**Kick-off: outdoor patrol robot**

We run security for industrial campuses, and the night rounds are short of people. Our integration team will build a wheeled patrol and inspection robot for our own sites, 60 a year.

**Task**
- Carry a zoom camera and a thermal camera, up to 0.5 kg each, at least 1.1 m above ground. They must see all the way round, from 25 degrees below level to 80 above.
- Patrol at 1.4 m/s or more for 8 hours on one charge. The sites have 48 V chargers.
- Turn on the spot, and move sideways into a charging bay.
- Climb, descend and park on 12 degree ramps. Keep all four wheels loaded with one of them on a 30 mm cable cover.

**Limits**
- At most 1,150 mm long, 700 wide and 1,450 high in any pose, for gates and the van.
- At most 120 kg, for the van's ramp.

**People and surroundings**
- If it touches someone, it must stop before anything hard reaches them. Emergency stops must be in reach from front and rear.
- On level ground it must not tip when pushed at the top with 100 N. A hand truck may knock either end with 1.5 kN.
- It works in rain and road spray.
- One person changes the battery in five minutes.

**Cost and making**
Aim for a build cost of 20,000 euros, with no more than 15,000 euros of dedicated tooling for the whole series. The maker is a sheet-metal and machining shop. Its deburring tumbler takes only small pieces, so edges of large ones are finished by hand, and that labour counts.

## Design

**1. What the brief asks in numbers**

I size at the full 120 kg, which is 294 N a wheel, and take three times that, 883 N, for a bad bump. A 12 degree ramp pulls with 120 × 9.81 × sin 12 = 245 N. Rolling adds about 24 N. For tipping the light robot is the worse one, so there I use my mass budget of 100 kg.

**2. Moving sideways: four steered, driven wheels**

Skid steering turns on the spot but cannot move sideways. Roller wheels can, but their small rollers suit neither wet ramps nor cable covers. So each wheel steers 90 degrees both ways and has its own motor. Turning on the spot needs atan(494/420) = 50 degrees.

The wheels are 200 mm across, on a 494 mm wheelbase and a 420 mm track. A 100 N push at 1,296 mm gives 130 N m. The weight resists with 981 N × 0.21 m = 206 N m. A track under 265 mm would tip.

**3. Drive and parking**

- The ramp needs (245 + 24) N × 0.1 m = 27 N m. Four direct-drive hub motors give 4 × 9 = 36 N m continuously, at 1.6 m/s. Gearmotors in the body would need joints through the steering.
- A spring-applied brake of 10 N m on each wheel closes without power. Four hold 40 N m against 25.
- Downhill at 1.6 m/s the ramp returns 245 × 1.6 = 392 W. Standing load and rolling take about 170 W. A chopper puts the rest into two resistors, which stand 300 W for long, when the battery is full.

**4. Steering with a cable through its middle**

Scrubbing a 70 mm tyre at rest takes about 0.9 × 294 N × 17.5 mm = 4.6 N m. A 7 N m servo gearmotor with a 20:48 spur pair gives 16.8 N m before losses. Mounting the motor beside the shaft leaves a 16 mm bore for the wheel's 9 mm lead. Two 7006 bearings, back to back, carry the shaft.

One fork leg of 7.94 mm S355 lies inboard of the wheel. A bump bends it with 883 N × 64 mm. A side force of 0.9 × 294 = 265 N at the ground adds 265 N × 198 mm at the top of the leg, beside the cable slot: 109 N m / 609 mm³ = 179 MPa, against a yield of 355.

**5. Four wheels on uneven ground**

One wheel on a 30 mm cover asks for 30/4 = 7.5 mm up or down at every wheel. A rocking front axle would do this too, but it would pass each knock to the cameras. I use two equal 110 mm arms a corner, which keep the steering axis upright. They swing 11 degrees up and 5 down, or 21 and 9.6 mm. The 80 N/mm spring lies diagonally and gives 80 × (54/122.5)² = 15.5 N/mm at the wheel.

**6. A folded steel frame**

Milled or bolted aluminium would be lighter, but 120 kg leaves room for steel, and the cost aim favours it. A 1.9 mm tub holds the battery low. Two webs cross it and tie the front channels to the rear ones. A 3.04 mm bridge spans the electronics and carries the tower. Milled 6061 blocks hold the suspension pivots. They are dowelled to the upper channels and shimmed at the lower ones, so the welded frame need not be accurate there.

**7. Touching people**

A rubber safety edge runs along each end, with 24 mm of give. Lidar and sonars slow the robot to 0.3 m/s near anything. At 120 kg it then needs 3 mm to switch, 7.5 mm in 25 ms of delay, and 5.4 J / 400 N = 13.5 mm of braking: 24 mm, with no reserve. Down a 12 degree ramp only 400 − 245 = 155 N is left to brake with, and braking alone takes 35 mm. So downhill the controller allows only 0.1 m/s near anything; even gaining 0.05 on the ramp before the brakes close, it then needs 3 + 3 + 1.4 J / 155 N = 15 mm. Safety-rated scanners must command both speeds, as lidar and sonars can fail. The main switch and charge socket sit in wells, out of the edge's travel.

For the hand truck, 1.5 kN straight ahead of a bumper arm gives 1,500 / 177 mm² + 1,500 × 12.7 / 1,233 mm³ = 24 MPa in its 25.4 × 2 mm tube. Struts lead the force up to the lower channel. At the rail's tip, 207 mm further out, the same knock can bend the tube with 310 N m: 252 MPa, and 276 with the 24. S235 would yield at 235, so the arms are S355.

**8. Cameras high, water out**

The height limit permits a fixed tower, which also houses the computer. A telescopic mast would add a drive and sliding seals for nothing the brief asks.

The tilt axis is at 1,245 mm. Pan is endless, through a slip ring; tilt runs from 30 degrees down to 90 up. Both use a worm stepper of 1 N m and a 20:75 pair, 3.75 N m before losses. Two 0.5 kg cameras 50 mm off the axis need 0.5 N m. The worms hold position without power.

The tower's top has a welded curb under its cap, and the head's skirt hangs over the pan seal. Cowls and filters cover the door's vents. Lips under the body's seams drop water into the wheel bays.

**9. Energy**

A 48 V, 35 Ah pack holds 1,680 Wh, of which I use 1,517. I estimate a mean draw of 152 W with the wheels turning two thirds of the time, so 10 hours. Without any stops it is 173 W and 8.8 hours, where 30 Ah would last only 7.5. The pack's 91 cells, 13 rows of 7 at 23 mm, take 299 × 161 mm of its 440 × 200 mm case.

**10. Making 60 a year**

- Frame: S235, laser-cut, folded, welded, powder coated. Forks, bumper rails and bumper arms are S355.
- Body and tower: 5052 sheet, laser-cut and folded; the white sides are S235. Moulds for such large panels would use up the tooling money. Large blanks are brushed while flat, which is quicker than after folding; the smaller tower cap, head cover and battery hatch are tumbled.
- Corner mouldings, end panels, shoulders and camera pods: nylon powder printing, with no tool.
- Tower covers are thermoformed ASA and tyres are moulded rubber. These are the shapes that need dedicated forming tools.
- Axle blocks, suspension arms and steering housings: milled 6061. Axles and steering shafts: turned 42CrMo4, with ground seats.
- Bought: motors, brakes, servos, bearings, seals, dampers, battery, drivers, sensors and cameras.

**11. Assembly and service**

1. Weld and coat the frame; fit axle blocks and bumper edges.
2. Build each wheel and steering unit on the bench, then hang it on its arms and damper.
3. Slide in the electronics tray; fit the white sides.
4. Lower hood and tail onto their pegs, then the middle shell. Hook in the bay door; fit battery and hatch.
5. Bolt down the tower. Add computer, pan drive, cap, head, covers and door.

Wheel leads run through axle, fork and steering shaft, with a loop above for full lock. The battery comes out on the right behind two screws. The electronics follow through the bay door, but only once the hatch is off. Their far plugs are reached with the tray 200 mm out.

**12. Check against the brief**

- Size: met. 1,005 mm long; 626 wide with a tyre at its worst steering angle; 1,311 high with a pod tilted.
- Mass: to be weighed. The budget is 100 kg; a cautious sum of the pieces gives 115.3. Side edges and scanners must fit the 4.7 left.
- Camera height, view and load: met, with 1,245 mm, endless pan, 30 down and 90 up, and 0.5 N m needed.
- Speed: met, 1.6 m/s.
- 8 hours at 48 V: to be tested without stops, 1,517 Wh / 173 W = 8.8 estimated. For 8 hours the pack gives 190 W. Beside the 173 W that leaves 17 for the scanners.
- Turning on the spot and sideways: met, they need 50 and 90 degrees of the 90 both ways.
- Ramp: met for drive and brake torque; resistor heat to be tested.
- Cable cover: to be tested. It needs 7.5 mm of droop. There are 9.7 at 115 kg, but at 100 kg the robot rides about 2 mm higher and has only 7.4. The other two wheels then give 15 − 7.4 = 7.6 mm, and the low ones keep 981 / 4 − 7.6 × 15.5 = 127 N each.
- Tipping: met, 206 N m against 130.
- Contact stop: missed at the long sides, which have no safety edge for moving sideways or turning, and at the ends until safety-rated scanners command the slowing. Their places, view and warning distance are to be worked out. With them the ends are still to be tested: the edge holds only from 0.3 m/s on level ground, with no reserve at 120 kg, and from 0.1 m/s down a 12 degree ramp. Both sides need edges too, clear of the hatch; a 30 mm edge on a thinner rail fits the (700 − 626) / 2 = 37 mm outside the turned tyres only if 7 mm hold both the rail and its gap to them, which is to be checked with the rail pressed in.
- Emergency stops: met behind, 930 mm up and about 375 mm in from the edge. Missed in front: that button is 562 mm up, under the 0.6 m of ISO 13850. It must rise by at least 38 mm, and its fit under the recess's floor at 620 is to be checked.
- Hand truck: to be tested, for rail and welds. The arms hold by the sum, even with a knock at a rail's tip: 252 + 24 = 276 MPa, against a yield of 355.
- Rain and spray, battery change: to be tested.
- Build cost and tooling: not costed. Folded steel, sheet body panels and printed mouldings serve them. The parts and labour are still to be summed against 20,000 euros, and the tools for tower covers and tyres against 15,000.

**13. To do next**

The side edges and the safety-rated scanners are not in the model that follows yet.

1. Draw both and test the contact stop, and knock the bumper rails at their tips with 1.5 kN: release waits for both tests.
2. Weigh the robot and run it for 8 hours without stops, with the scanners on: release waits for these too.
3. Raise the front stop button, do the costing and run the other tests of section 12, all before release.

design.py (build123d, millimetres) builds the pieces and their assembly, and ends with product, the parts list, where each made piece names the folder of its shop programs. Its other words: bodies: what moves as one, the first standing still; joins: how the copies of a body hold; joints: a tree, each at 0 in the pose drawn; stops: copies that meet at the end of a range; loops: pins that close a linkage; couples: gears, screws, belts and cables; rolls: how it runs on the floor; springs: their two ends; cables: drawn only; order: each copy with the way it comes from, and how far; show: about six seconds of the product at work; along: threaded on before the wire is fixed; yearly: how many are made in a year; spec: the ratings, loads, sizes and flows of such a product; drives: what moves each axis; tools: tool points with their payload. Part 1 of 5:

FILE: design.py
"""Outdoor patrol robot: a four-wheel-drive, four-wheel-steer base under a faceted body, with a tower and a pan-tilt camera.
The nose points to -x. Pieces of the body's two ends are built at +x; those of a corner with +y outboard."""
import math
from collections import defaultdict
from functools import cache

from build123d import *


# ---- Stock
THIN, SKIN, SHEET, PLATE, FORK_T, SLAB, ARM_T = 1.52, 1.9, 3.04, 4.76, 7.94, 9.53, 19.05
SKIN_R, SHEET_R = 2.0, 3.2  # inside radii on the brake
PRINT_WALL = 3
EDGE_BREAK = 0.3  # outer panels too large to tumble have their cut edges brushed to this radius; it is not drawn
PITCH = {3: 0.5, 4: 0.7, 5: 0.8, 6: 1.0, 8: 1.25}
CLEAR = {3: 3.4, 4: 4.5, 5: 5.5, 6: 6.6, 8: 9.0}
SINK = 2.24  # ISO 10642: a countersink is this many screw diameters across
TIGHT = 0.02  # bearing seats that hold their ring are bored this much under, N7
SENSOR_PITCH = 0.5  # the fine thread of M4 proximity sensors
CLINCH = {4: (5.4, 7.9, 2), 5: (6.4, 8.7, 2), 6: (8.7, 11, 4)}  # self-clinching nuts: the hole, and the body's diameter and height
STANDOFF_D = 7.1  # self-clinching, M4 and M5
PILOT = 2.8  # for the 3.5 mm screws that form their thread in plastics
PEG = (6, 16)  # self-clinching pilot pins: diameter and length
DOWEL_SLOT = (0.02, 0.8)  # the slot for the second dowel of a pair is this much wider and longer than the pin
WAVE_GAP = 1  # the fitted height of the wave washers that let one bearing of a pair float

# ---- Axes
WHEELBASE, TRACK, WHEEL_R = 494, 420, 100
STEER_RANGE, STEER_STOP = 90, 95
BUMP, DROOP = 11, 5  # swing of the suspension arms
TILT_Z, TILT_RANGE = 1245, (-30, 90)
PAN_POSE = 15

# ---- Body
SEAM_X, SEAM_GAP, END_X = 155, 0.8, 455
BODY_Y, TAPER, CORNER_R = 274, 4, 70
DECK_Z, DECK_Y, EAVE_Z, HEM_Z, SKIRT_Z = 470, 208, 457, 243, 120
HEM = 12.5  # return flange of the middle shell
BAY_SEAM_Z, BAY_SCREWS, TONGUE, TONGUE_LAP = 445, [(x, 268) for x in (-60, 60)], (290, 22), 7  # the door in the right side
ARCH = [(SEAM_X, HEM_Z), (312, 232, 6), (375, 166, 12), (383, SKIRT_Z, 4)]
HOOD = dict(edge_z=373, crease_y=132, lamp_z=342, fascia_z=(124, 212), panel_z=(124, 238), sonar_z=225, puck=(365, 208), puck_z=411)
TAIL = dict(edge_z=441, crease_y=143, lamp_z=354, fascia_z=(124, 256), panel_z=(124, 256), sonar_z=225, puck=(338, 212), puck_z=456)
LAMP_X, LAMP_Y, LAMP_H, LAMP_CELLS = 375, 132, 13, 8
FASCIA_X, FASCIA_OUT, PANEL_Y, PANEL_OUT = 402, 15, 78, 18
FASCIA_FACET, FASCIA_TIP = 15, (14, 20)  # a flat runs from the crease at its corner back into the skirt, and its lower tip is cut off
FASCIA_SCREWS = [(112, 150), (170, 185)]  # y, z
PANEL_SCREWS = [(y, z) for y in (-68, 68) for z in (136, 204)]
SONAR_Y, SONAR_D, PORT_Y, PORT_Z = 56, 20, 30, 162
WELL_D, WELL_DEPTH, WELL_TAPER = 52, 14, 15  # main switch and charge socket are sunk behind the bumper edge's travel; the taper drains the wells
PORT_OUT, SWITCH_DEPTH, CHARGE_DEPTH = PANEL_OUT - WELL_DEPTH, 34, 30  # the wells' floor, and how far the two reach behind it
END_WINDOW = (104, 56)  # behind each centre panel
NUMBER_PLATE, NUMBER_Z = (120, 42), 193
RIB_PEGS, RIB_DEPTH = [(-95, 438), (95, 438)], 42
LIP_DEPTH, LIP_W = 24, 14  # the rain lips under the middle shell's edges
LIDAR_X, LIDAR_Z, LIDAR_BASE = 303, 420, 65
LIDAR_HOLES = [(x, y) for x in (-18, 18) for y in (-24, 24)]
LIDAR_PAD_Z, LIDAR_PAD = 444, [(341, -37), (341, 37), (240, 50), (240, -50)]
PUCK_D, PUCK_PAD = 40, (50, 46)
RADIO_AT = (315, 118)
PORT_CAP_AT, PORT_CAP_D = (350, 288), 54
BUMPER_X, BUMPER_Z, BUMPER_KNEE, BUMPER_Y, BUMPER_SWEEP, BUMPER_H = 466, 104, 190, 291, 11, 26
BUMPER_R, RAIL_T, EDGE_DEPTH = 80, 6.35, 30
EDGE_WALL, EDGE_SWITCH, EDGE_OVERTRAVEL = 2, 3, 21  # the edge's two chambers: it switches after the first, and gives on by the second

# ---- Tower
TOWER_TOP, CAP_TOP, CAP_Y = 1100, 1150, 100
TOWER_X, TOWER_Y, LEAN_X, LEAN_Y = 115, 159, 1.5, 2.5  # half sizes at the foot, and the lean of the walls
RECESS_Z, RECESS_X = 620, 20
CHIN_Z, CHIN_R, CHIN_FLANK = 852, 100, 70
SPEAKER_Z, SPEAKER_PCD = 957, 76
STOP_Z, BEACON_Z, BEACON_Y, BEACON_PITCH = 562, 501, 88, 56
TOWER_EAR, TOWER_BOLT_Y = (102, 182), 171  # the base reaches out under the silver covers
TOWER_BOLTS, TOWER_PEGS = [(x, s * TOWER_BOLT_Y) for x in (-90, 90) for s in (-1, 1)], [(0, s * TOWER_BOLT_Y) for s in (-1, 1)]
DECK_COLLAR = 20  # the deck's grommet stands this high in the tower
HARNESS_D, LEAD_HOLE, EYE_LEADS = 40, 12, [(0, -114), (0, 114)]  # holes for grommets and M12 glands
CURB_X, CURB_H, CAP_LAP, CAP_PLAY = 96, 32, 8, 0.5  # the cap stands over a curb, and laps down over the tower's front and back
COVER_LENGTH, COVER_DEPTH, COVER_R, COVER_BEVEL, COVER_TAPER, COVER_WALL = 662, 31, 36, 11, 2, 2.4
COVER_GAP = 0.3  # round its trimmed rim; it stands on four bosses
COVER_SCOOP = (44, 9, 40)  # in its top edge, under the side camera: the floor's width, the depth, and the slope of the flanks
COVER_BOSSES = [(x, y) for x in (-62, 62) for y in (80, 585)]
SHOULDER_TOP, SHOULDER_R, SHOULDER_SCREWS = 1136, 32, [(-40, 1120), (40, 1120)]
SIDE_CAMERA = (122, 1147, 40)  # y, z, and its look above the level
DOOR_Z, DOOR_INSET, DOOR_LAP = (478, 1090), 10, 22
DOOR_SCREW_Z, DOOR_VENT_Z = range(500, 1070, 142), (560, 1020)
COWL_X, COWL_Y, COWL_OUT = 72, (-40, 30), 16  # over each vent
FILTER, FILTER_POST, FILTER_SCREWS = (174, 56, 6), 6, [(-78, 0), (78, 0)]
TRAY_X, TRAY_Z = 34, (630, 872)

# ---- Head
HEAD_Z, HEAD_TOP, HEAD_X, HEAD_Y = 1158, 1296, 72, 45
NECK_D, NECK_H = (48, 68), 6.5  # the skirt under the head, inside and outside
POD_Y, POD_R, POD_X, BEZEL_T = 91, 44, 51, 10
BEZEL_SCREW_R, CAMERA_PITCH, WINDOW_D = 38.5, 58, 46
GASKET_T, GASKET_GAP = 3, 2  # the foam behind each bezel and the tower's door, free and fitted
HEAD_SEAL_T, HEAD_SEAL_GAP = 2, 1.45  # the foam between cheeks and cover, free and fitted
V_RING, V_RING_ROOM = 30, (42, 5)  # its seat on each pod
CAMERA_R, CAMERA_L, CAMERA_PLUG = 19, 70, 5

# ---- Frame
BELLY_Z, BELLY_X, KNEE_Z, TUB_TOP, TUB_Y, TUB_LIP = 124, 110, 190, 308, 254, 36
FRAME_X = SEAM_X - 4  # the bulkheads stand inside the seams, under the shell
TUB_X, TUB_T = FRAME_X - SHEET, SKIN
SIDE_Y, TUB_END_ROOM = TUB_Y + TUB_T, 1  # the tub's ends half lap its walls, for a corner weld, and so stand clear of the bridge's legs
SIDE_SCREWS = [(x, 280) for x in (-130, 130)]
HATCH_Z, SILL_Z = 172, 300
HATCH_SCREWS = [(x, HATCH_Z) for x in (-122, 122)]
HATCH_T, HATCH_SEAL = 6.35, (8, 2.2)  # its foam gasket, wide and thick: the hatch stops on the white side, and so squeezes it to that sheet's thickness
DRAIN_D, ACCESS_D = 6, 10
BOND_STUD, BOND_LOOP = (-50, 280), (-82, 214)  # the earth lead of the left side, and the foot of its slack
BRIDGE_TOP_Y, BULKHEAD_Y, BULKHEAD_LEADS = 185, 271, [(-90, 395), (0, 385), (90, 395)]
CHANNEL_Y, CHANNEL_H, CHANNEL_NUTS = 38, 26, (340, 380)
ROOT_Y, ROOT_Z = 56, (KNEE_Z + 2, TUB_TOP + CHANNEL_H + 10)  # a plate backs both channels over their whole height
KEEL_T, KEEL_Y, KEEL_WINDOW = 2.28, CHANNEL_Y - SHEET / 2, (78, 30)  # a web behind each flange of the channels
RESISTOR, RESISTOR_X, RESISTOR_FOOT = (98, 27, 23), 335, (48, 3.5)  # under each lower channel: the body, and its foot's width and thickness
RESISTOR_HOLES = [(x, y) for x in (-29, 29) for y in (-18.5, 18.5)]
END_PLATE_X, END_PLATE_Y = END_X - SKIN, 100
BUMPER_ARM_X, BUMPER_ARM_Y, BUMPER_TUBE = 385, 84, (25.4, 2)
STRUT_X, STRUT_FOOT_Y, STRUT_TOP_Z = 320, 80, 208
WEB_X, WEB_Y = 405, 265
BATTERY, BATTERY_Y, PAD_T = (200, 440, 96), 249.5, 12  # size, the y of its outer end, and the foam that presses it home
BATTERY_NOSE, SOCKET_OFFSET = (5, 15), 15  # its taper leads it into the guide; the plug is off centre, so that it mates one way up only
PAD, PAD_Z, HATCH_SCREW_L = (170, 24), 150, 16
TRAY, TRAY_FIXING = (143, 252), (133, 244)
TRAY_STUDS, TRAY_SCREWS = ([(x * TRAY_FIXING[0], y * TRAY_FIXING[1]) for x in (-1, 1)] for y in (-1, 1))
BOARD, BOARD_AT, BOARD_LIFT = (110, 156), (-72, 0), 10
BOARD_HOLES = [(x * (BOARD[0] / 2 - 5), y * (BOARD[1] / 2 - 5)) for x in (-1, 1) for y in (-1, 1)]
BOARD_PLUGS = {"12 V": (42, 44), "front button": (42, 26), "rear button": (42, 12), "red": (42, -2), "blue": (42, -16), "computer": (42, -31), "receiver": (42, -47),
               "front edge": (-44, 33), "front lamps": (-44, 17), "front sonar": (-44, -2), "coil": (-44, -40), "drivers": (-27, -55), "inertial": (0, -57),
               "rear edge": (22, 57), "rear lamps": (2, 57), "rear sonar": (-23, 57)}
TRAY_NOTCH = (16, 18)  # half width and depth: the battery's leads rise through it, and stay behind when the tray is drawn
# Bought boxes: length, width and height; each has a foot with a hole at both ends of its length
UNITS = {"Servo driver": (72, 122, 34), "Converter 24 V": (74, 74, 32), "Converter 12 V": (74, 74, 32), "Contactor": (42, 42, 58), "Fuse box": (90, 60, 32),
         "Radio receiver": (46, 28, 15), "Inertial unit": (28, 36, 20), "Computer": (130, 105, 52), "Router": (86, 70, 26), "Amplifier": (70, 56, 24), "Stepper driver": (86, 66, 24),
         "Precharge unit": (50, 36, 24), "Fuse block": (70, 30, 26), "Brake chopper": (70, 50, 24)}
FOOT_T, FOOT_EAR = 2, 6
TRAY_UNITS = [*[("Servo driver", x, y, 90) for x in (-68, 68) for y in (-203, 203)], ("Converter 24 V", 78, -98, 90), ("Converter 12 V", 78, 98, 90),
              ("Contactor", -66, -112, 0), ("Fuse box", -56, 112, 0), ("Radio receiver", 92, 0, 90), ("Precharge unit", 10, -112, 90), ("Brake chopper", 36, 0, 90)]
TOWER_UNITS = [("Computer", -54, 715, 90), ("Router", 60, 695, 90), ("Amplifier", -56, 836, 0), ("Stepper driver", 50, 832, 0), ("Fuse block", 56, 770, 0)]

# ---- Suspension
ARM_L, PIVOT_Y, PIVOT_Z = 110, -61, (238, 292)  # the outer pivots, from the steering axis
INNER_Y = TRACK / 2 + PIVOT_Y - ARM_L
LUG_X, LUG_NOSE, LUG_ROOT = (20, 32), 11, 14
LEG_X, CROSS_BAR = (33.2, 50), (15, 32)
ARM_HOLD_DOWN = [(x, sum(CROSS_BAR) / 2) for x in (-12, 12)]  # for the screws that hold an arm on the mill
PIN_D, BUSH_D, BUSH_L = 10, 12, 12
CHANNEL_Z, SHIM_T = (222, TUB_TOP), SKIN
BLOCK_Z, BLOCK_BOLTS = (CHANNEL_Z[0] + SHIM_T, CHANNEL_Z[1]), [(x, y) for x in (-17, 17) for y in (-17, 17)]
BLOCK_DOWELS, BLOCK_DOWEL, BLOCK_DOWEL_HOLE = [(-24, 0), (24, 0)], (8, 20), 7.98
BLOCK_BOLT_HOLE, WASHER_T = 10, 1.6  # coarse clearance, for the welded frame
DAMPER_L = math.hypot(ARM_L, PIVOT_Z[1] - PIVOT_Z[0])
SPRING_Z, SPRING_D, SPRING_WIRE = (30, 92), 38, 6

# ---- Steering
FORK_Z, FORK_Y, FORK_W, FORK_R = 210, -60, 70, 12
FORK_TOP = FORK_Z + FORK_T
FORK_PCD, FORK_PILOT, STOP_R, FORK_NOSE = 52, 34, 37, 44.5
STOP_PIN, STOP_PIN_HOLE, LID_DOWEL_HOLE, CLIP_AT = 8, 7.97, 3.98, (13, 176)  # the dowels are m6
WHEEL_LEAD, FORK_SLOT_Z = 9, 184  # torsion-rated robot cable: 3 x 1.5 mm2 for the phases, 2 x 0.34 for the brake and 9 x 0.14 for the sensors
LEAD_Z, LEAD_GROOVE = FORK_Z + WHEEL_LEAD / 2 + 0.2, (10, 222.5)  # it lies within the fork's plate, and in a groove of the shaft's flange: width and top
GUARD_SCREWS, GUARD_CORNER = [(-27, 0), (27, 0)], 14
HOUSING_Z, HOUSING_HALF, HOUSING_END = (228, 302), 44, 84
SEAL_Z, STEER_BEARING_Z, GEAR_FLOOR, HOUSING_STEP = 229, (237, 258), 270, (46, 262)
STEER_BEARING = (30, 55, 13)  # 7006
STEER_MODULE, STEER_TEETH, STEER_HEAD_RATIO = 1.5, (20, 48), 25
STEER_CENTRES = STEER_MODULE * sum(STEER_TEETH) / 2
GEAR_Z = STEER_BEARING_Z[1] + STEER_BEARING[2]
LID_GASKET_T, LID_Z = 0.5, HOUSING_Z[1] + 0.4
GEAR_T, GEAR_BORE, LID_TOP = 15, 28, LID_Z + SLAB
LID_SCREWS = [(x, s * y) for x, y in ((-34, 34), (34, 37)) for s in (-1, 1)]
LID_DOWELS, LID_DOWEL_D = [(21, -39), (21, 39)], 4
SERVO_SPIGOT, SERVO_PCD, SERVO_SHAFT, SERVO_L = 50, 70, 14, 98  # 60 mm servo flange
ENCODER_EARS, ENCODER_BORE = [(0, -25), (0, 25)], 29  # the lid lifts off over the encoder's ring
LID_SEAL = (28, 37, 6)  # runs on that ring
STEER_KEY, AXLE_KEY = (8, 7, 14, 4), (6, 6, 12, 3.5)  # DIN 6885 A: width, height, length, and depth in the shaft

# ---- Wheel, along its axis from the tyre's middle, + outboard
TYRE_W, RIM_R, FLANGE_R, RIM_Z = 70, 66, 69, 31
TYRE_HOLES, TYRE_HOLE_R, TYRE_HOLE_D = 18, 80, 13
COVER_SCREW_R, CAP_SCREW_R, CAP_Z = 60, 18.5, 42
ROTOR_R, ROTOR_Z, STATOR_R, STATOR_Z, STATOR_SLOTS = 54, (-19, 16), 47.5, (-14, 16), 27
HUB_BEARING_Z, HUB_FLOOR, COVER_Z, HUB_SEAL_Z = (-41, -29), -25, 25, -50
AXLE_Z, AXLE_FLATS, AXLE_BORE, STATOR_SEAT, STATOR_SHOULDER = (-92, 34), 13, 8, 22, -4
AXLE_SLOT, AXLE_SLOT_W, AXLE_KEY_Z, AXLE_COLLAR = (-25.5, -5.5), 7, 6, 13.25
HALL_Z, HALL_R, HALL_POSTS, HALL_PLUG = -22.1, (21, 47.6), [(-20, -19), (20, -19)], (0, -26.5)
NOSE_R, NOSE_FLATS, NOSE_Z = 28, 49, -36  # the barrel drives the brake's disc by two flats
BRAKE_R, BRAKE_Z, DISC_R, DISC_Z, BRAKE_SCREWS = 50, -38, 44, (-44.5, -41.5), [(-16, 36), (16, 36)]
AXLE_SOCKET, PLUG_OUT, PLUG_UP = (12.5, 10), 12, 13  # the socket passes the fork and the nut

# ---- Pan and tilt drives
HEAD_MODULE, HEAD_TEETH, WORM_RATIO = 1, (20, 75), 15
HEAD_CENTRES = HEAD_MODULE * sum(HEAD_TEETH) / 2
HEAD_GEAR_L, HEAD_GEAR_BORE = 18, 20
STEPPER_HOLES = [(x, y) for x in (-15.5, 15.5) for y in (-15.5, 15.5)]  # NEMA 17
PAN_BOLTS = [(x, y) for x in (-78, 78) for y in (-75, 75)]
PAN_PEGS = [(-82, 0), (82, 0)]
PAN_HOUSING_Z, PAN_UPPER_Z, PAN_HOUSING_PCD, PAN_FLANGE_PCD, PAN_SHAFT_Z = (1094, CAP_TOP + 5), 1141, 60, 34, 1073
PAN_HOUSING_D, PAN_FLANGE_D = 51, 43  # the cap lifts off over this flange, and over the housing's collar of the same size
PAN_SHOULDER_Z, PAN_FLANGE_Z = 1145, (PAN_HOUSING_Z[1] + 1, HEAD_Z + 4.5)  # the collar stands above the cap, with the seal flush in its top; the flange is let into the head's floor
DRIVE_SLOT_W, DRIVE_PIN_Z = 4, 1075  # the slip ring's rotor floats in the shaft, and a pin in this slot takes it along
RING_Z, RING_FEET, RING_SCREWS, HOME_R, HOME_GAP = 1062, [(0, -58), (0, 58)], [(-17, 0), (17, 0)], 29, 0.5
CHEEK_Y, FLOOR_TOP = HEAD_Y - SLAB, HEAD_Z + SLAB
CHEEK_SCREWS, HEAD_COVER_SCREWS = (-50, 0, 50), (-20, 20)
STANDPIPE_Z, WEEP_HOLES = FLOOR_TOP + 8, [(-58, 0), (50, -26)]  # the pan shaft ends above the floor, which drains
MOUNT_Y, MOUNT_SCREWS, TILT_HOME = 8, [(31, 24), (63, 24)], 60
TILT_SHAFT_Y, POD_SCREW_Y, TILT_COLLAR = 62, 57, 11.75
TILT_STOP_R, TILT_OVERRUN, TILT_STOP_SLOT = 22, 5, (5, 4.5)  # a pin in the gear ends in an arc slot of the cheek, so many degrees past the range
TILT_SLOT, TILT_SLOT_W, FLAT_L = (-26, 10), 8, 7

UP, DOWN = (Align.CENTER, Align.CENTER, Align.MIN), (Align.CENTER, Align.CENTER, Align.MAX)
CUT = Mode.SUBTRACT


# ======== Sketch and feature helpers
def tan(degrees):
    return math.tan(math.radians(degrees))


def polar(r, degrees):
    return r * math.cos(math.radians(degrees)), r * math.sin(math.radians(degrees))


def ring(r, count, start=0):
    return [polar(r, start + 360 * k / count) for k in range(count)]


FORK_SCREWS, PAN_HOUSING_SCREWS, PAN_FLANGE_SCREWS, SPEAKER_SCREWS = (ring(d / 2, 4, 45) for d in (FORK_PCD, PAN_HOUSING_PCD, PAN_FLANGE_PCD, SPEAKER_PCD))
COVER_SCREWS, CAP_SCREWS = ring(COVER_SCREW_R, 6, 22), ring(CAP_SCREW_R, 3, 82)


def path(points, closed=True):
    """A wire through corners (x, y) or (x, y, radius)."""
    corners, edges, stops = [Vector(p[0], p[1]) for p in points], [], []
    for k, (p, at) in enumerate(zip(points, corners)):
        if len(p) < 3 or not p[2] or not closed and k in (0, len(points) - 1):
            stops.append((at, None, at))
            continue
        a, b = (corners[k - 1] - at).normalized(), (corners[(k + 1) % len(points)] - at).normalized()
        half = math.acos(a.dot(b)) / 2
        stops.append((at + a * (p[2] / math.tan(half)), at + (a + b).normalized() * (p[2] / math.sin(half) - p[2]), at + b * (p[2] / math.tan(half))))
    for k, (start, middle, end) in enumerate(stops):
        if middle is not None:
            edges.append(Edge.make_three_point_arc(start, middle, end))
        onward = stops[(k + 1) % len(stops)][0]
        if (closed or k + 1 < len(stops)) and (onward - end).length > 1e-6:
            edges.append(Edge.make_line(end, onward))
    return Wire(edges)


def outline(points, plane=Plane.XY):
    """The face inside those corners, looking along the plane's normal."""
    face = Face(path(points))
    return plane * (face if face.normal_at().Z > 0 else -face)


def mirrored(half):
    """A whole outline from its half at x >= 0."""
    return [*half, *[(-p[0], *p[1:]) for p in reversed(half) if p[0]]]


def fold(points, t, r):
    """The section of a folded sheet: one of its faces runs through the points, the metal lies on their left."""
    at = [Vector(p[0], p[1]) for p in points]
    ways = [(b - a).normalized() for a, b in zip(at, at[1:])]
    near, far = [], []
    for k, p in enumerate(at):
        a, b = ways[max(k - 1, 0)], ways[min(k, len(ways) - 1)]
        q = p + Vector(-a.Y - b.Y, a.X + b.X) * (t / (1 + a.dot(b)))
        turn = a.cross(b).Z
        near.append((p.X, p.Y, 0 if abs(turn) < 1e-9 else r + t * (turn > 0)))
        far.append((q.X, q.Y, 0 if abs(turn) < 1e-9 else r + t * (turn < 0)))
    return near + far[::-1]


def spin(profile, mode=Mode.ADD):
    """Revolves corners (r, z) about Z."""
    revolve(outline(profile, Plane.XZ), Axis.Z, mode=mode)


def facing(origin, normal, x=None):
    return Plane(origin, x or ((0, 1, 0) if abs(normal[0]) > 0.9 else (1, 0, 0)), normal)


def level(z, up=1):
    """A level plane; seen from below, its y is turned round."""
    return Plane((0, 0, z), (1, 0, 0), (0, 0, up))


def holes(plane, spots, d, depth):
    with Locations(plane), Locations(*spots):
        Cylinder(d / 2, depth, align=DOWN, mode=CUT)


def tapped(plane, spots, d, depth):
    """Blind threads, with the tap drill three pitches deeper."""
    holes(plane, spots, d, depth)
    holes(plane, spots, round(d - PITCH[d], 1), depth + 3 * PITCH[d])


def sunk(plane, spots, d, depth):
    holes(plane, spots, CLEAR[d], depth)
    with Locations(plane), Locations(*spots):
        Cone(d / 2, SINK * d / 2, (SINK - 1) * d / 2, align=DOWN, mode=CUT)


def dowel_slot(spots):
    """The two centres of the slot for the second dowel; it points at the first."""
    first, second = (Vector(spot) for spot in spots)
    way = (second - first).normalized() * ((DOWEL_SLOT[1] - DOWEL_SLOT[0]) / 2)
    return [(end.X, end.Y) for end in (second - way, second + way)]


def dowel_seats(plane, spots, d, depth):
    """A reamed hole sets the place and a milled slot the angle, so that the dowels' distance may scatter."""
    holes(plane, spots[:1], d, depth)
    with BuildSketch(plane) as slot:
        SlotCenterPoint(spots[1], dowel_slot(spots)[1], d + DOWEL_SLOT[0])
    extrude(slot.sketch, -depth, mode=CUT)


def bosses(plane, spots, d, height):
    with Locations(plane), Locations(*spots):
        Cylinder(d / 2, height, align=UP)


def block(x, y, z, mode=Mode.ADD):
    """A box between two values on each axis."""
    with Locations((sum(x) / 2, sum(y) / 2, sum(z) / 2)):
        Box(abs(x[1] - x[0]), abs(y[1] - y[0]), abs(z[1] - z[0]), mode=mode)


def rounded(x, y, r):
    return [(x[0], y[0], r), (x[1], y[0], r), (x[1], y[1], r), (x[0], y[1], r)]


def centred(at, size, r):
    return rounded((at[0] - size[0] / 2, at[0] + size[0] / 2), (at[1] - size[1] / 2, at[1] + size[1] / 2), r)


BACKLASH = {STEER_MODULE: 0.08, HEAD_MODULE: 0.04}  # in modules


def teeth(module, count):
    """A 20 degree involute wheel with a tooth on +x."""
    pitch = module * count / 2
    base, root, tip = pitch * math.cos(math.radians(20)), pitch - 1.25 * module, pitch + module
    roll = lambda r: math.tan(math.acos(base / r)) - math.acos(base / r)
    half = lambda r: math.degrees((math.pi / 2 - BACKLASH[module]) / count + roll(pitch) - roll(max(r, base)))
    low, edges = max(base, root), []
    for k in range(count):
        at = lambda r, side, k=k: Vector(polar(r, 360 * k / count + side * half(r)))
        flank = lambda side: Edge.make_three_point_arc(at(low, side), at((low + tip) / 2, side), at(tip, side))
        edges += [flank(-1), Edge.make_line(at(tip, -1), at(tip, 1)), flank(1), Edge.make_line(at(root, 1), at(root, -1, k + 1))]
        edges += [Edge.make_line(at(root, side), at(low, side)) for side in (-1, 1) if low > root]
    face = Face(Wire(edges))
    return face if face.normal_at().Z > 0 else -face


# ======== Body
def side_y(x, out=0):
    """Half the body's width toward its ends."""
    return BODY_Y - (x - SEAM_X) * tan(TAPER) + out / math.cos(math.radians(TAPER))


def plan(out=0, start=SEAM_X):
    """The plan of hood and tail, from seam to seam."""
    x = END_X + out
    return [(start, -side_y(start, out)), (x, -side_y(x, out), CORNER_R + out), (x, side_y(x, out), CORNER_R + out), (start, side_y(start, out))]


def roof_z(end, x, y):
    """The height of the roof: a middle plane, and a facet at each side."""
    run, rise = (x - SEAM_X) / (END_X - SEAM_X), (DECK_Z - EAVE_Z) / (BODY_Y - DECK_Y)
    crease_y = DECK_Y + (end["crease_y"] - DECK_Y) * run
    return DECK_Z + (end["edge_z"] - DECK_Z) * run - rise * max(abs(y) - crease_y, 0)


def roof_plane(end, x, y):
    p, a, b = (Vector(u, v, roof_z(end, u, v)) for u, v in ((x, y), (x + 1, y), (x, y + 1)))
    return Plane(p, a - p, (a - p).cross(b - p))


def under_roof(end, drop=0):
    """All that lies under the roof's outer face."""
    with BuildPart() as room:
        block((SEAM_X - 20, END_X + 20), (-BODY_Y - 20, BODY_Y + 20), (0, DECK_Z + 50))
        for y in (0, -BODY_Y, BODY_Y):
            split(bisect_by=roof_plane(end, END_X, y), keep=Keep.BOTTOM)
        fillet([e for e in room.edges() if e.center().Z > 300 and e.bounding_box().size.X > 300 and abs(e.center().Y) < BODY_Y], SKIN_R + SKIN)
    return Pos(0, 0, -drop) * room.part


def lamp_room(z, margin=0, longer=0):
    """The room of a corner lamp: it ends square to the skirt at both ends."""
    inward = Vector(*polar(40, -90 - TAPER))
    a = Vector(LAMP_X - longer, side_y(LAMP_X - longer))
    corners = [a - inward, a + inward, Vector(END_X - 40, LAMP_Y - longer), Vector(END_X + 40, LAMP_Y - longer), Vector(END_X + 40, BODY_Y + 40)]
    return Solid.extrude(outline([(p.X, p.Y) for p in corners], level(z - LAMP_H / 2 - margin)), (0, 0, LAMP_H + 2 * margin))


def side_plane(x, z, side):
    return Plane((x, side * side_y(x), z), (math.cos(math.radians(TAPER)), -side * math.sin(math.radians(TAPER)), 0), (math.sin(math.radians(TAPER)), side * math.cos(math.radians(TAPER)), 0))


def skirt(end, port=False):
    drop = SKIN / roof_plane(end, END_X, BODY_Y).z_dir.Z
    wall = Shell.extrude(Pos(0, 0, SKIRT_Z) * path(plan(), closed=False), (0, 0, DECK_Z))
    arch = Solid.extrude(outline([(SEAM_X - 10, HEM_Z + 0.7), *ARCH[1:-1], ARCH[-1][:2], (ARCH[-1][0], 0), (SEAM_X - 10, 0)], Plane.XZ.offset(-300)), (0, -600, 0))
    kept = under_roof(end, drop).cut(arch)
    wall = Shell([f for face in wall.faces() for f in face.intersect(kept).faces()])
    outward = wall.faces().sort_by(Axis.X)[-1].normal_at().X
    with BuildPart() as p:
        add(Solid.thicken(wall, -SKIN * outward))
        add([lamp_room(end["lamp_z"]), lamp_room(end["lamp_z"]).mirror(Plane.XZ)], mode=CUT)
        front = Plane.YZ.offset(END_X)
        holes(front, PANEL_SCREWS, CLEAR[4], SKIN)
        holes(front, [(s * y, z) for y, z in FASCIA_SCREWS for s in (-1, 1)], 4.2, SKIN)
        extrude(outline(centred((0, PORT_Z), END_WINDOW, 8), front), -SKIN, mode=CUT)
        if port:
            holes(side_plane(*PORT_CAP_AT, -1), [(0, 0)], PORT_CAP_D - 6, SKIN)
    return p.part


def make_hood_skirt():
    return skirt(HOOD)


def make_tail_skirt():
    return skirt(TAIL, port=True)


def roof(end, spots, window=None):
    column = Solid.extrude(outline(plan(start=SEAM_X + 0.7)), (0, 0, 600))
    if window:
        column = column.cut(Solid.extrude(outline(window), (0, 0, 600)))
    top = Shell([f for face in under_roof(end).faces() if face.normal_at().Z > 0.5 for f in face.intersect(column).faces()])
    with BuildPart() as p:
        add(Solid.thicken(top, -SKIN))
        for x, y, d in spots:
            holes(roof_plane(end, x, y), [(0, 0)], d, SKIN)
    return p.part


def make_hood_roof():
    return roof(HOOD, [(*HOOD["puck"], 12)], centred((LIDAR_X, 0), (LIDAR_BASE + 4, LIDAR_BASE + 3), 3))


def make_tail_roof():
    return roof(TAIL, [(*TAIL["puck"], 12), (*RADIO_AT, 12.5)])


def make_seam_rib():
    """Stiffens hood and tail at the seam, and drops over two pegs of the bridge"""
    y, drop = BODY_Y - SKIN - 0.3, SKIN + 1.3
    half = [(DECK_Y, DECK_Z - drop), (y, EAVE_Z - drop), (y, EAVE_Z - 60), (y - 14, EAVE_Z - 60), (y - 14, DECK_Z - RIB_DEPTH, 14)]
    with BuildPart() as p:
        extrude(outline(mirrored(half)), SHEET)
        for x, z in RIB_PEGS:
            w, top, mouth = PEG[0] / 2 + 0.3, z + PEG[0] / 2, DECK_Z - RIB_DEPTH
            extrude(Pos(x, 0) * outline(mirrored([(w + 4, mouth - 1), (w, mouth + 5), (w, top, 3)])), SHEET, mode=CUT)
    return p.part


def make_seam_lip():
    """Welded all along under each edge of the middle shell. It hangs outside the bulkhead, so that what runs into the seam falls into the wheel bay"""
    y, drop = BODY_Y - SKIN - 0.15, SKIN + 0.15
    half = [(DECK_Y - 0.2, DECK_Z - drop), (y, EAVE_Z - drop + 0.35, 2.5), (y, SILL_Z + 3), (y - LIP_W, SILL_Z + 3), (y - LIP_W, DECK_Z - LIP_DEPTH, 10)]
    with BuildPart() as p:
        extrude(outline(mirrored(half)), SKIN)
    return p.part


def make_middle_shell():
    line = [(BODY_Y, BAY_SEAM_Z), *mirrored([(BODY_Y, EAVE_Z), (DECK_Y, DECK_Z)]), (-BODY_Y, HEM_Z), (HEM - BODY_Y, HEM_Z)]
    with BuildPart() as p:
        extrude(outline(fold(line, SKIN, SKIN_R), Plane.YZ), SEAM_X - SEAM_GAP, both=True)
        holes(level(DECK_Z), TOWER_BOLTS, 10, SKIN)
        holes(level(DECK_Z), TOWER_PEGS, PEG[0] + 0.4, SKIN)
        holes(level(DECK_Z), [(0, 0)], HARNESS_D, SKIN)
    return p.part


def make_bay_door():
    """The right wall of the middle shell; the electronics slide out behind it"""
    with BuildPart() as p:
        extrude(outline(fold([(BODY_Y - HEM, HEM_Z), (BODY_Y, HEM_Z), (BODY_Y, BAY_SEAM_Z - SEAM_GAP)], SKIN, SKIN_R), Plane.YZ), SEAM_X - SEAM_GAP, both=True)
        holes(Plane.XZ.offset(SKIN - BODY_Y), BAY_SCREWS, CLEAR[5], SKIN)
    return p.part


def make_door_tongue():
    """Hooks the bay door behind the shell's lip, and sheds the rain at that seam"""
    with BuildPart() as p:
        extrude(outline(centred((0, 0), TONGUE, 3)), SKIN)
    return p.part


def fascia(end, side):
    """A black corner moulding that follows the skirt."""
    low, high = end["fascia_z"]
    steps = ((3, low), (FASCIA_OUT, low + 12), (FASCIA_OUT, high - 7), (2, high))
    facet = Plane((FASCIA_X, side * side_y(FASCIA_X, 3), 0), z_dir=(tan(FASCIA_FACET), side, 0))
    with BuildPart() as p:
        loft([outline(plan(out), level(z)) for out, z in steps], ruled=True)
        block((FASCIA_X, END_X + 50), (side * (PANEL_Y + 0.5), side * 300), (low, high), Mode.INTERSECT)
        split(bisect_by=facet, keep=Keep.BOTTOM)
        split(bisect_by=Plane((FASCIA_X + FASCIA_TIP[0], 0, low), z_dir=(FASCIA_TIP[1], 0, FASCIA_TIP[0])), keep=Keep.TOP)
        with BuildPart(mode=CUT):
            extrude(outline(plan(FASCIA_OUT - PRINT_WALL), level(low + 14)), high - low - 24)
            block((FASCIA_X + 30, END_X + 50), (side * (PANEL_Y + 4), side * 300), (low, high), Mode.INTERSECT)
            split(bisect_by=facet.offset(-PRINT_WALL), keep=Keep.BOTTOM)
        spots = [(side * y, z) for y, z in FASCIA_SCREWS]
        bosses(Plane.YZ.offset(END_X), spots, 10, FASCIA_OUT - 1)
        extrude(outline(plan()), DECK_Z, mode=CUT)
        holes(Plane.YZ.offset(END_X + 12), spots, PILOT, 12)
    return p.part


def make_hood_fascia_left():
    return fascia(HOOD, 1)


def make_hood_fascia_right():
    return fascia(HOOD, -1)


def make_tail_fascia_left():
    return fascia(TAIL, -1)


def make_tail_fascia_right():
    return fascia(TAIL, 1)


def centre_panel(end, ports):
    """The black panel in the middle of each end, built on the skirt's face: x across, y up, z out."""
    low, high = end["panel_z"]
    face = level(PANEL_OUT)
    with BuildPart() as p:
        loft([outline(rounded((-PANEL_Y + d, PANEL_Y - d), (low + d, high - d), 6), level(z)) for d, z in ((0, 0), (0, PANEL_OUT - 2), (2, PANEL_OUT))], ruled=True)
        extrude(outline(rounded((-PANEL_Y + PRINT_WALL, PANEL_Y - PRINT_WALL), (low + PRINT_WALL, high - PRINT_WALL), 3)), PANEL_OUT - PRINT_WALL, mode=CUT)
        bosses(level(0), PANEL_SCREWS, 15, PANEL_OUT - 1)
        holes(face, PANEL_SCREWS, CLEAR[4], PANEL_OUT)
        holes(face, PANEL_SCREWS, 9, PANEL_OUT - 5)
        holes(face, [(s * SONAR_Y, end["sonar_z"]) for s in (-1, 1)], SONAR_D - 3.7, PRINT_WALL)
        if ports:  # main switch and charge socket
            wells = [(s * PORT_Y, PORT_Z) for s in (-1, 1)]
            for wall, mode in ((PRINT_WALL, Mode.ADD), (0, CUT)):
                r, depth = WELL_D / 2 + wall, WELL_DEPTH + wall
                with Locations(face), Locations(*wells):
                    Cone(r - depth * tan(WELL_TAPER), r, depth, align=DOWN, mode=mode)
            holes(level(PORT_OUT), wells, 22.5, PRINT_WALL)
        else:  # air inlet
            with BuildSketch(face):
                with Locations((0, 152)), GridLocations(24, 0, 5, 1):
                    SlotOverall(38, 9, rotation=90)
                with Locations((0, end["sonar_z"])), GridLocations(24, 0, 3, 1):
                    SlotOverall(16, 9, rotation=90)
            extrude(amount=-PRINT_WALL, mode=CUT)
    return p.part


def make_nose_panel():
    return centre_panel(HOOD, False)


def make_service_panel():
    return centre_panel(TAIL, True)


def make_number_plate():
    with BuildPart() as p:
        extrude(outline(centred((0, 0), NUMBER_PLATE, 4)), SKIN)
    return p.part


def make_lidar_pad():
    with BuildPart() as p:
        extrude(outline([(*c, 3) for c in LIDAR_PAD], level(LIDAR_PAD_Z)), -50)
        split(bisect_by=roof_plane(HOOD, LIDAR_X, 0), keep=Keep.TOP)
        extrude(outline(centred((LIDAR_X, 0), (LIDAR_BASE + 3, LIDAR_BASE + 3), 3), level(LIDAR_PAD_Z - 2.5)), -50, mode=CUT)
        holes(level(LIDAR_PAD_Z), [(LIDAR_X, 0)], 58, 3)
    return p.part


def puck_pad(end):
    """A wedge that sets a positioning antenna level."""
    at, top = end["puck"], level(end["puck_z"])
    with BuildPart() as p:
        extrude(outline(centred(at, PUCK_PAD, 3), top), -50)
        split(bisect_by=roof_plane(end, *at), keep=Keep.TOP)
        holes(top, [at], 12.3, 50)
    return p.part


def make_hood_antenna_pad():
    return puck_pad(HOOD)


def make_tail_antenna_pad():
    return puck_pad(TAIL)


def white_side(window):
    half = [(BELLY_X + 1, BELLY_Z - 1, 2), (SEAM_X - 3, 196, 2), (SEAM_X - 1, 221, 2), (309, 221, 2), (309, 250, 4), (SEAM_X, 268, 10), (SEAM_X, SILL_Z - 10)]
    sill = [(SILL_Z - 10, 0), (SILL_Z, 0), (SILL_Z, BULKHEAD_Y - SIDE_Y)]  # shuts the bay from below
    with BuildPart() as p:
        extrude(outline(mirrored(half)), THIN)
        extrude(outline(fold(sill, THIN, SKIN_R), Plane.YZ), SEAM_X, both=True)
        holes(level(THIN), SIDE_SCREWS, CLEAR[5], THIN)
        if window:  # the battery's way in
            extrude(outline(battery_window(HATCH_SEAL[0] + 1)), THIN, mode=CUT)
            holes(level(THIN), HATCH_SCREWS, CLEAR[5], THIN)
            holes(level(THIN), BAY_SCREWS, STANDOFF_D, THIN)
        else:  # a slot under the skirt's edge; the tub's end lies shut behind it
            with BuildSketch():
                with Locations((32, 230)):
                    SlotOverall(22, 5)
            extrude(amount=THIN, mode=CUT)
            holes(level(THIN), [BOND_STUD], 4, THIN)
    return p.part


def battery_window(out=0):
    x = BATTERY[0] / 2 + 3 + out
    return rounded((-x, x), (BATTERY_Z - 0.5 - out, BATTERY_Z + BATTERY[2] + 3 + out), 3 + out / 2)


def make_left_side():
    return white_side(False)


def make_right_side():
    return white_side(True)


def bumper_line(out=0):
    x = BUMPER_X + out
    knee = BUMPER_KNEE + out * tan(BUMPER_SWEEP / 2)
    run = (BUMPER_Y - BUMPER_KNEE) / math.cos(math.radians(BUMPER_SWEEP)) + knee - BUMPER_KNEE
    back, side = polar(run, 90 + BUMPER_SWEEP)
    return [(x + back, knee + side), (x, knee), (x, -knee), (x + back, -knee - side)]


def make_bumper_rail():
    with BuildPart() as p:
        extrude(outline(fold(bumper_line(), RAIL_T, BUMPER_R)), BUMPER_H / 2, both=True)
        holes(Plane.YZ.offset(BUMPER_X + RAIL_T), [(-BUMPER_ARM_Y, 0)], 5, RAIL_T)  # the edge's lead comes through the arm
    return p.part


def make_rail_web():
    """Backs the rail's overhang, under the body"""
    y, tip = BUMPER_ARM_Y + BUMPER_TUBE[0] / 2, BUMPER_X - (WEB_Y - BUMPER_KNEE) * tan(BUMPER_SWEEP)
    with BuildPart() as p:
        extrude(outline([(WEB_X, y), (BUMPER_X, y), (BUMPER_X, BUMPER_KNEE, BUMPER_R), (tip, WEB_Y), (tip - 7, WEB_Y, 3)]), SHEET / 2, both=True)
    return p.part


def make_bumper_edge():
    """A hollow rubber profile with a contact strip in its nose, bent to its rail."""
    spine = path([(*c, BUMPER_R + RAIL_T) for c in bumper_line(RAIL_T)], closed=False)
    h, nose = BUMPER_H / 2, EDGE_DEPTH - EDGE_WALL
    with BuildPart() as p:
        with BuildSketch(Plane(spine @ 0, (spine % 0).cross(Vector(0, 0, -1)), spine % 0)):
            add(outline([(0, -h), (EDGE_DEPTH, -h, 11), (EDGE_DEPTH, h, 11), (0, h)]))
            add([outline(rounded((EDGE_WALL, EDGE_WALL + EDGE_OVERTRAVEL), (EDGE_WALL - h, h - EDGE_WALL), 5)), outline(rounded((nose - EDGE_SWITCH, nose), (-5, 5), 1.4))], mode=CUT)
        sweep(path=spine)
    return p.part


# ======== Tower
def tower_x(z):
    return TOWER_X - (z - DECK_Z) * tan(LEAN_X)


def tower_y(z):
    return TOWER_Y - (z - DECK_Z) * tan(LEAN_Y)


def inner_y(z):
    """Up to the side walls, less the gap for the weld."""
    return tower_y(z) - SHEET - 0.15


WALL_TOP = TOWER_TOP - SHEET
SIDE_WALL = Location((0, -TOWER_Y, DECK_Z), (90 - LEAN_Y, 0, 0))  # x along the robot, y up the wall, z out


def end_wall(way, z):
    """The plane of the tower's front (-1) or back (1), in which y counts from the floor; it touches the wall at height z."""
    normal = Vector(way * math.cos(math.radians(LEAN_X)), 0, math.sin(math.radians(LEAN_X)))
    plane = Plane((way * tower_x(z), 0, z), (0, way, 0), normal)
    return Plane(plane.origin - plane.y_dir * z, plane.x_dir, normal)


END_WALL_Z = 800
FRONT, BACK = end_wall(-1, END_WALL_Z), end_wall(1, END_WALL_Z)
END_WALL_TOP = END_WALL_Z + (WALL_TOP - END_WALL_Z) / math.cos(math.radians(LEAN_X))  # up to the tower's top, for the weld


def make_tower_wall():
    length = (WALL_TOP - DECK_Z) / math.cos(math.radians(LEAN_Y))
    with BuildPart() as p:
        extrude(outline(mirrored([(TOWER_X, 0.2), (tower_x(WALL_TOP), length)])), -SHEET)
        block((-TOWER_EAR[0] - 0.2, TOWER_EAR[0] + 0.2), (0, PLATE + 0.25), (-SHEET, 0), CUT)
        holes(level(0), COVER_BOSSES, LEAD_HOLE, SHEET)
    return p.part


def make_tower_base():
    x, y = tower_x(DECK_Z + PLATE), inner_y(DECK_Z + PLATE)
    with BuildPart() as p:
        extrude(outline(rounded((-x + SKIN + 0.1, x - SHEET - 0.1), (-y, y), 1)), PLATE)
        extrude(outline(centred((0, 0), [2 * half for half in TOWER_EAR], 8)), PLATE)
        holes(level(PLATE), TOWER_BOLTS, CLEAR[8], PLATE)
        holes(level(PLATE), TOWER_PEGS, PEG[0] + 0.4, PLATE)
        holes(level(PLATE), [(0, 0)], HARNESS_D + 12, PLATE)
    return p.part


def make_tower_top():
    with BuildPart() as p:
        extrude(outline(centred((0, 0), (2 * tower_x(TOWER_TOP), 2 * tower_y(TOWER_TOP)), 1)), SHEET)
        extrude(outline(rounded((-58, 68), (-70, 70), 20)), SHEET, mode=CUT)
        holes(level(SHEET), PAN_BOLTS, CLINCH[6][0], SHEET)
        holes(level(SHEET), PAN_PEGS, PEG[0], SHEET)
        holes(level(SHEET), EYE_LEADS, LEAD_HOLE + 0.3, SHEET)
    return p.part


def make_roof_curb():
    """Half of the upstand round the opening in the tower's top, welded tight from inside; cap and shoulders are screwed to it"""
    x, y = CURB_X, CAP_Y - SKIN
    with BuildPart() as p:
        extrude(outline(fold([(-x, 0), (-x, -y), (x, -y), (x, 0)], SKIN, SKIN_R), level(TOWER_TOP)), CURB_H)
        holes(Plane.XZ.offset(y), SHOULDER_SCREWS, CLINCH[4][0], SKIN)
    return p.part


def chin(inset=0):
    """The round chin under the speaker, up to the side walls: corners y, z."""
    apex = CHIN_Z + CHIN_R - (CHIN_R - inset) / math.cos(math.radians(CHIN_FLANK))
    z = (inner_y(0) + apex / tan(CHIN_FLANK)) / (tan(LEAN_Y) + 1 / tan(CHIN_FLANK))
    return [(-inner_y(z), z), (0, apex, CHIN_R - inset), (inner_y(z), z)]


def make_tower_face():
    with BuildPart() as p:
        extrude(outline([*chin(), *[(s * inner_y(WALL_TOP), END_WALL_TOP) for s in (1, -1)]]), -SKIN)
        holes(level(0), [(0, SPEAKER_Z)], 60, SKIN)
        holes(level(0), [(x, SPEAKER_Z + y) for x, y in SPEAKER_SCREWS], 4.2, SKIN)
    return p.part


def make_tower_chin():
    with BuildPart() as p:
        extrude(outline(fold([c[:2] for c in chin()], SKIN, CHIN_R - SKIN), Plane.YZ.offset(RECESS_X)), -200)
        split(bisect_by=FRONT.offset(-SKIN - 0.05), keep=Keep.BOTTOM)
    return p.part


BEACON_SCREWS = [(s * BEACON_Y + d * BEACON_PITCH / 2, BEACON_Z) for s in (-1, 1) for d in (-1, 1)]

def make_recess_liner():
    """The lower front of the tower, the floor of the recess and its back wall."""
    top, foot = chin()[0][1] + 6, DECK_Z + 0.1
    line = [(RECESS_X, top), (RECESS_X, RECESS_Z), (-tower_x(RECESS_Z), RECESS_Z), (-tower_x(foot), foot)]
    notch = chin(14)
    with BuildPart() as p:
        extrude(outline(fold(line, SKIN, SKIN_R), Plane.XZ), TOWER_Y, both=True)
        extrude(outline(mirrored([(inner_y(DECK_Z), DECK_Z), (inner_y(top), top)]), Plane.YZ), TOWER_X + 5, both=True, mode=Mode.INTERSECT)
        extrude(outline(notch, Plane.YZ.offset(RECESS_X)), SKIN, mode=CUT)
        holes(FRONT, [(0, STOP_Z)], 22.5, SKIN)  # IEC 60947 22 mm button
        holes(FRONT, [(s * BEACON_Y, BEACON_Z) for s in (-1, 1)], 8.5, SKIN)
        holes(FRONT, BEACON_SCREWS, CLINCH[4][0], SKIN)
    return p.part


def door_outline(inset):
    low, high = DOOR_Z[0] + inset, DOOR_Z[1] - inset
    return mirrored([(inner_y(z) - DOOR_INSET - inset, z, 8) for z in (low, high)])


DOOR_SCREWS = [(s * round(inner_y(z) - DOOR_INSET - DOOR_LAP / 2), z) for z in DOOR_SCREW_Z for s in (-1, 1)]


def make_door_frame():
    """The back of the tower"""
    with BuildPart() as p:
        extrude(outline(mirrored([(inner_y(z), z) for z in (DECK_Z + 0.1, END_WALL_TOP)])), -SHEET)
        extrude(outline(door_outline(DOOR_LAP)), -SHEET, mode=CUT)
        holes(level(0), DOOR_SCREWS, CLINCH[4][0], SHEET)
        for s in (-1, 1):  # drains
            extrude(outline(centred((s * 60, DECK_Z), (16, 2 * (DOOR_Z[0] - DECK_Z)), 3)), -SHEET, mode=CUT)
    return p.part


REAR_STOP_Z = 930


def vent(z):
    with BuildSketch(mode=Mode.PRIVATE) as slots:
        with Locations((0, z)), GridLocations(70, 12, 2, 4):
            SlotOverall(56, 4)
    return slots.sketch


def make_tower_door():
    with BuildPart() as p:
        extrude(outline(door_outline(0)), SKIN)
        holes(level(SKIN), DOOR_SCREWS, CLEAR[4], SKIN)
        holes(level(SKIN), [(0, REAR_STOP_Z)], 22.5, SKIN)
        for z in DOOR_VENT_Z:  # air in below the computer and out above it
            extrude(vent(z), SKIN, mode=CUT)
            holes(level(SKIN), [(x, z + y) for x, y in FILTER_SCREWS], STANDOFF_D, SKIN)
    return p.part


def make_door_gasket():
    with BuildPart() as p:
        extrude(outline(door_outline(1)), GASKET_T)
        extrude(outline(door_outline(DOOR_LAP - 1)), GASKET_T, mode=CUT)
        holes(level(GASKET_T), DOOR_SCREWS, 5, GASKET_T)
    return p.part


def make_vent_cowl():
    """Keeps the rain off a vent's slots, and is open below; its corners are welded shut"""
    x, (low, top), out, bend = COWL_X, COWL_Y, COWL_OUT, SKIN + SKIN_R + 0.5
    with BuildPart() as p:
        extrude(outline(fold([(x, 0), (x, out), (-x, out), (-x, 0)], SKIN, SKIN_R), Plane.XZ.offset(-low)), low - top + bend)
        extrude(outline(fold([(top, 0), (top, out), (0, out)], SKIN, SKIN_R), Plane.YZ), x - bend, both=True)
        block((-x, x), (top - SKIN, top), (0, out - bend))
        for s in (-1, 1):
            block((s * x, s * (x - SKIN)), (low, top - SKIN - 0.5), (0, out - bend))
    return p.part


def make_filter_guard():
    """Holds a filter mat behind the door's slots"""
    with BuildPart() as p:
        extrude(outline(centred((0, 0), FILTER[:2], 4)), SKIN)
        extrude(vent(0), SKIN, mode=CUT)
        holes(level(SKIN), FILTER_SCREWS, CLEAR[4], SKIN)
    return p.part


def feet(name, x, y, turn):
    """The two screw holes of a bought box."""
    dx, dy = polar(UNITS[name][0] / 2 + FOOT_EAR, turn)
    return [(round(x - dx, 3), round(y - dy, 3)), (round(x + dx, 3), round(y + dy, 3))]


def make_tower_tray():
    """Carries the computer and its neighbours behind the recess"""
    with BuildPart() as p:
        extrude(outline(mirrored([(inner_y(z), z) for z in TRAY_Z])), SHEET)
        holes(level(SHEET), [spot for unit in TOWER_UNITS for spot in feet(*unit)], CLINCH[4][0], SHEET)
    return p.part


def cover_body(inset, overrun=0):
    """The silver cover's outside, or with an inset its inside: x along the robot, y up the wall, z out."""
    foot, top = TOWER_X + 1, COVER_LENGTH
    wide = lambda y: foot - y * tan(COVER_TAPER)
    rim = mirrored([(wide(-60) - inset, -60), (wide(top - inset) - inset, top - inset, COVER_R - inset)])
    shrunk = lambda d: mirrored([(rim[0][0] - d, -60), (rim[1][0] - d + d * tan(COVER_TAPER), rim[1][1] - d, rim[1][2] - d)])
    knee, face = COVER_DEPTH - COVER_BEVEL - 0.38 * inset, COVER_DEPTH - inset
    lean = knee * tan(5)
    width, depth, slope = COVER_SCOOP
    scoop = lambda d: mirrored([(width / 2 + d * tan(slope / 2), top - depth - d, 4 + inset), (width / 2 + d * tan(slope / 2) + 20 / tan(slope), top - depth - d + 20)])
    with BuildPart() as p:
        loft([outline(shrunk(d), level(z)) for d, z in ((-overrun * tan(5), -overrun), (lean, knee), (lean + face - knee, face))], ruled=True)
        fillet([e for e in p.edges() if e.bounding_box().min.Z > knee - 0.1 and e.bounding_box().size.Z < 0.1 and e.bounding_box().max.Y > 0], 7 - inset)
        loft([outline(scoop(inset + z * tan(3)), level(z)) for z in (-10, COVER_DEPTH + 1)], ruled=True, mode=CUT)
    return p.part


def make_tower_cover():
    outside, inside = cover_body(0), cover_body(COVER_WALL, 1)
    with BuildPart() as p:
        add(outside)
        add(inside, mode=CUT)
        split(bisect_by=Plane.XZ.offset(-COVER_GAP), keep=Keep.BOTTOM)
        split(bisect_by=level(COVER_GAP), keep=Keep.TOP)
    return p.part


BOSS_NECK_R, BOSS_NECK, BOSS_TOP = LEAD_HOLE / 3, (-SHEET - 2, 2), COVER_DEPTH - COVER_WALL - 0.1  # the neck lies in a grommet of the wall
COVER_BOSS = [(0, -10), (3, -10), (BOSS_NECK_R + 0.6, -6), (BOSS_NECK_R + 0.6, BOSS_NECK[0]), (BOSS_NECK_R, BOSS_NECK[0]), (BOSS_NECK_R, BOSS_NECK[1]), (7.5, BOSS_NECK[1]), (7.5, BOSS_TOP - 0.3), (7.2, BOSS_TOP), (0, BOSS_TOP)]


def make_cover_boss():
    with BuildPart() as p:
        spin(COVER_BOSS)
    return p.part


def make_tower_cap():
    drip = TOWER_TOP - CAP_LAP
    x, y, bend = tower_x(drip) + CAP_PLAY + SKIN, CAP_Y, SKIN + SKIN_R
    arch = lambda half, foot: fold([(half, foot), (half, CAP_TOP), (-half, CAP_TOP), (-half, foot)], SKIN, SKIN_R)
    with BuildPart() as p:
        extrude(outline(arch(x, drip), Plane.XZ), y - bend - 0.5, both=True)
        extrude(outline(arch(y, TOWER_TOP), Plane.YZ), x - bend - 0.5, both=True)
        for s in (-1, 1):  # the flanges close the corners to a slit, which seam sealer fills
            block((s * x, s * (x - SKIN)), (-y, y), (drip, CAP_TOP - bend - 0.5))
            block((-x + SKIN + 0.5, x - SKIN - 0.5), (s * y, s * (y - SKIN)), (TOWER_TOP, CAP_TOP - bend - 0.5))
        holes(level(CAP_TOP), [(0, 0)], PAN_FLANGE_D + 1, SKIN)
        holes(Plane.XZ.offset(y), SHOULDER_SCREWS, CLEAR[4], 2 * y)
    return p.part


def side_camera_plane():
    y, z, look = SIDE_CAMERA
    return Plane((0, -y, z), (1, 0, 0), (0, *polar(1, 180 - look)))


def make_shoulder():
    x = tower_x(TOWER_TOP)
    shape = lambda d: mirrored([(x - d, TOWER_TOP - d), (x - d, SHOULDER_TOP - d, SHOULDER_R - d)])
    wall = Plane(SIDE_WALL)
    with BuildPart() as p:
        extrude(outline(shape(0), Plane.XZ.offset(CAP_Y)), 40)
        split(bisect_by=wall, keep=Keep.BOTTOM)
        extrude(outline(shape(PRINT_WALL), Plane.XZ.offset(CAP_Y)), tower_y(SHOULDER_TOP) - CAP_Y - PRINT_WALL, mode=CUT)
        bosses(Plane.XZ.offset(CAP_Y), SHOULDER_SCREWS, 14, tower_y(SHOULDER_TOP) - CAP_Y - 1)
        holes(Plane.XZ.offset(CAP_Y + 40), SHOULDER_SCREWS, CLEAR[4], 40)
        holes(Plane.XZ.offset(CAP_Y + 40), SHOULDER_SCREWS, 9, 36)
        with BuildPart():  # the eye of the side camera
            with Locations(side_camera_plane()):
                Cylinder(17, 30, align=DOWN)
            block((-x, x), (-CAP_Y, -CAP_Y - 50), (SHOULDER_TOP - 1, CAP_TOP + 30), Mode.INTERSECT)
        holes(side_camera_plane(), [(0, 0)], 20.3, 9)
        holes(side_camera_plane().offset(-9), [(0, 0)], 10, 4)
        holes(level(SIDE_CAMERA[1] - 5), EYE_LEADS[:1], 10, 14)
    return p.part


def make_speaker_grille():
    """A ring round a pierced dome."""
    with BuildPart() as p:
        spin([(29, 0), (45, 0), (45, 6), (42, 11), (35, 11), (33, 8), (31, 8), (29, 13), (0, 15), (0, 12.5), (27, 10.6), (29, 5)])
        holes(level(16), [(0, 0), *ring(7, 6), *ring(14, 12), *ring(21, 18)], 3.5, 6)
        holes(level(9.5), SPEAKER_SCREWS, PILOT, 9.5)
    return p.part


# ======== Head
def make_head_cover():
    x = HEAD_X
    with BuildPart() as p:
        extrude(outline(fold([(x, HEAD_Z), (x, HEAD_TOP), (-x, HEAD_TOP), (-x, HEAD_Z)], SKIN, SKIN_R), Plane.XZ), HEAD_Y, both=True)
        holes(Plane.YZ.offset(x), [(y, HEAD_Z + SLAB / 2) for y in HEAD_COVER_SCREWS], CLEAR[3], 2 * x)
    return p.part


CHEEK_X, CHEEK_SPAN = HEAD_X - SKIN - HEAD_SEAL_GAP, (HEAD_Z - TILT_Z, HEAD_TOP - SKIN - HEAD_SEAL_GAP - TILT_Z)
TILT_PIN_AT = polar(TILT_STOP_R, 90 + sum(TILT_RANGE) / 2)
TILT_STOP_ARC = [polar(TILT_STOP_R, -90 + s * ((TILT_RANGE[1] - TILT_RANGE[0]) / 2 + TILT_OVERRUN - 1.3)) for s in (-1, 0, 1)]


def make_head_cheek():
    """x along the head, y up from the tilt axis, z inward."""
    with BuildPart() as p:
        extrude(outline(rounded((-CHEEK_X, CHEEK_X), CHEEK_SPAN, 1)), SLAB)
        spin([(0, 0), (13.5, 0), (13.5, SLAB - 7), (16 - TIGHT / 2, SLAB - 7), (16 - TIGHT / 2, SLAB - 0.4), (16.4, SLAB), (0, SLAB)], CUT)  # seat of a 6804
        sunk(level(0, -1), [(x, TILT_Z - HEAD_Z - SLAB / 2) for x in CHEEK_SCREWS], 3, SLAB)
        with BuildSketch(level(SLAB)):
            SlotArc(Edge.make_three_point_arc(*TILT_STOP_ARC), TILT_STOP_SLOT[0])
        extrude(amount=-TILT_STOP_SLOT[1], mode=CUT)
    return p.part


def make_head_seal():
    """Foam tape round a cheek's top and ends"""
    low, top = CHEEK_SPAN
    with BuildPart() as p:
        extrude(outline(fold([(-CHEEK_X, low), (-CHEEK_X, top), (CHEEK_X, top), (CHEEK_X, low)], HEAD_SEAL_T, 1), level(0.5)), 9)
    return p.part


FLANGE_SEAT = PAN_FLANGE_Z[1] - HEAD_Z
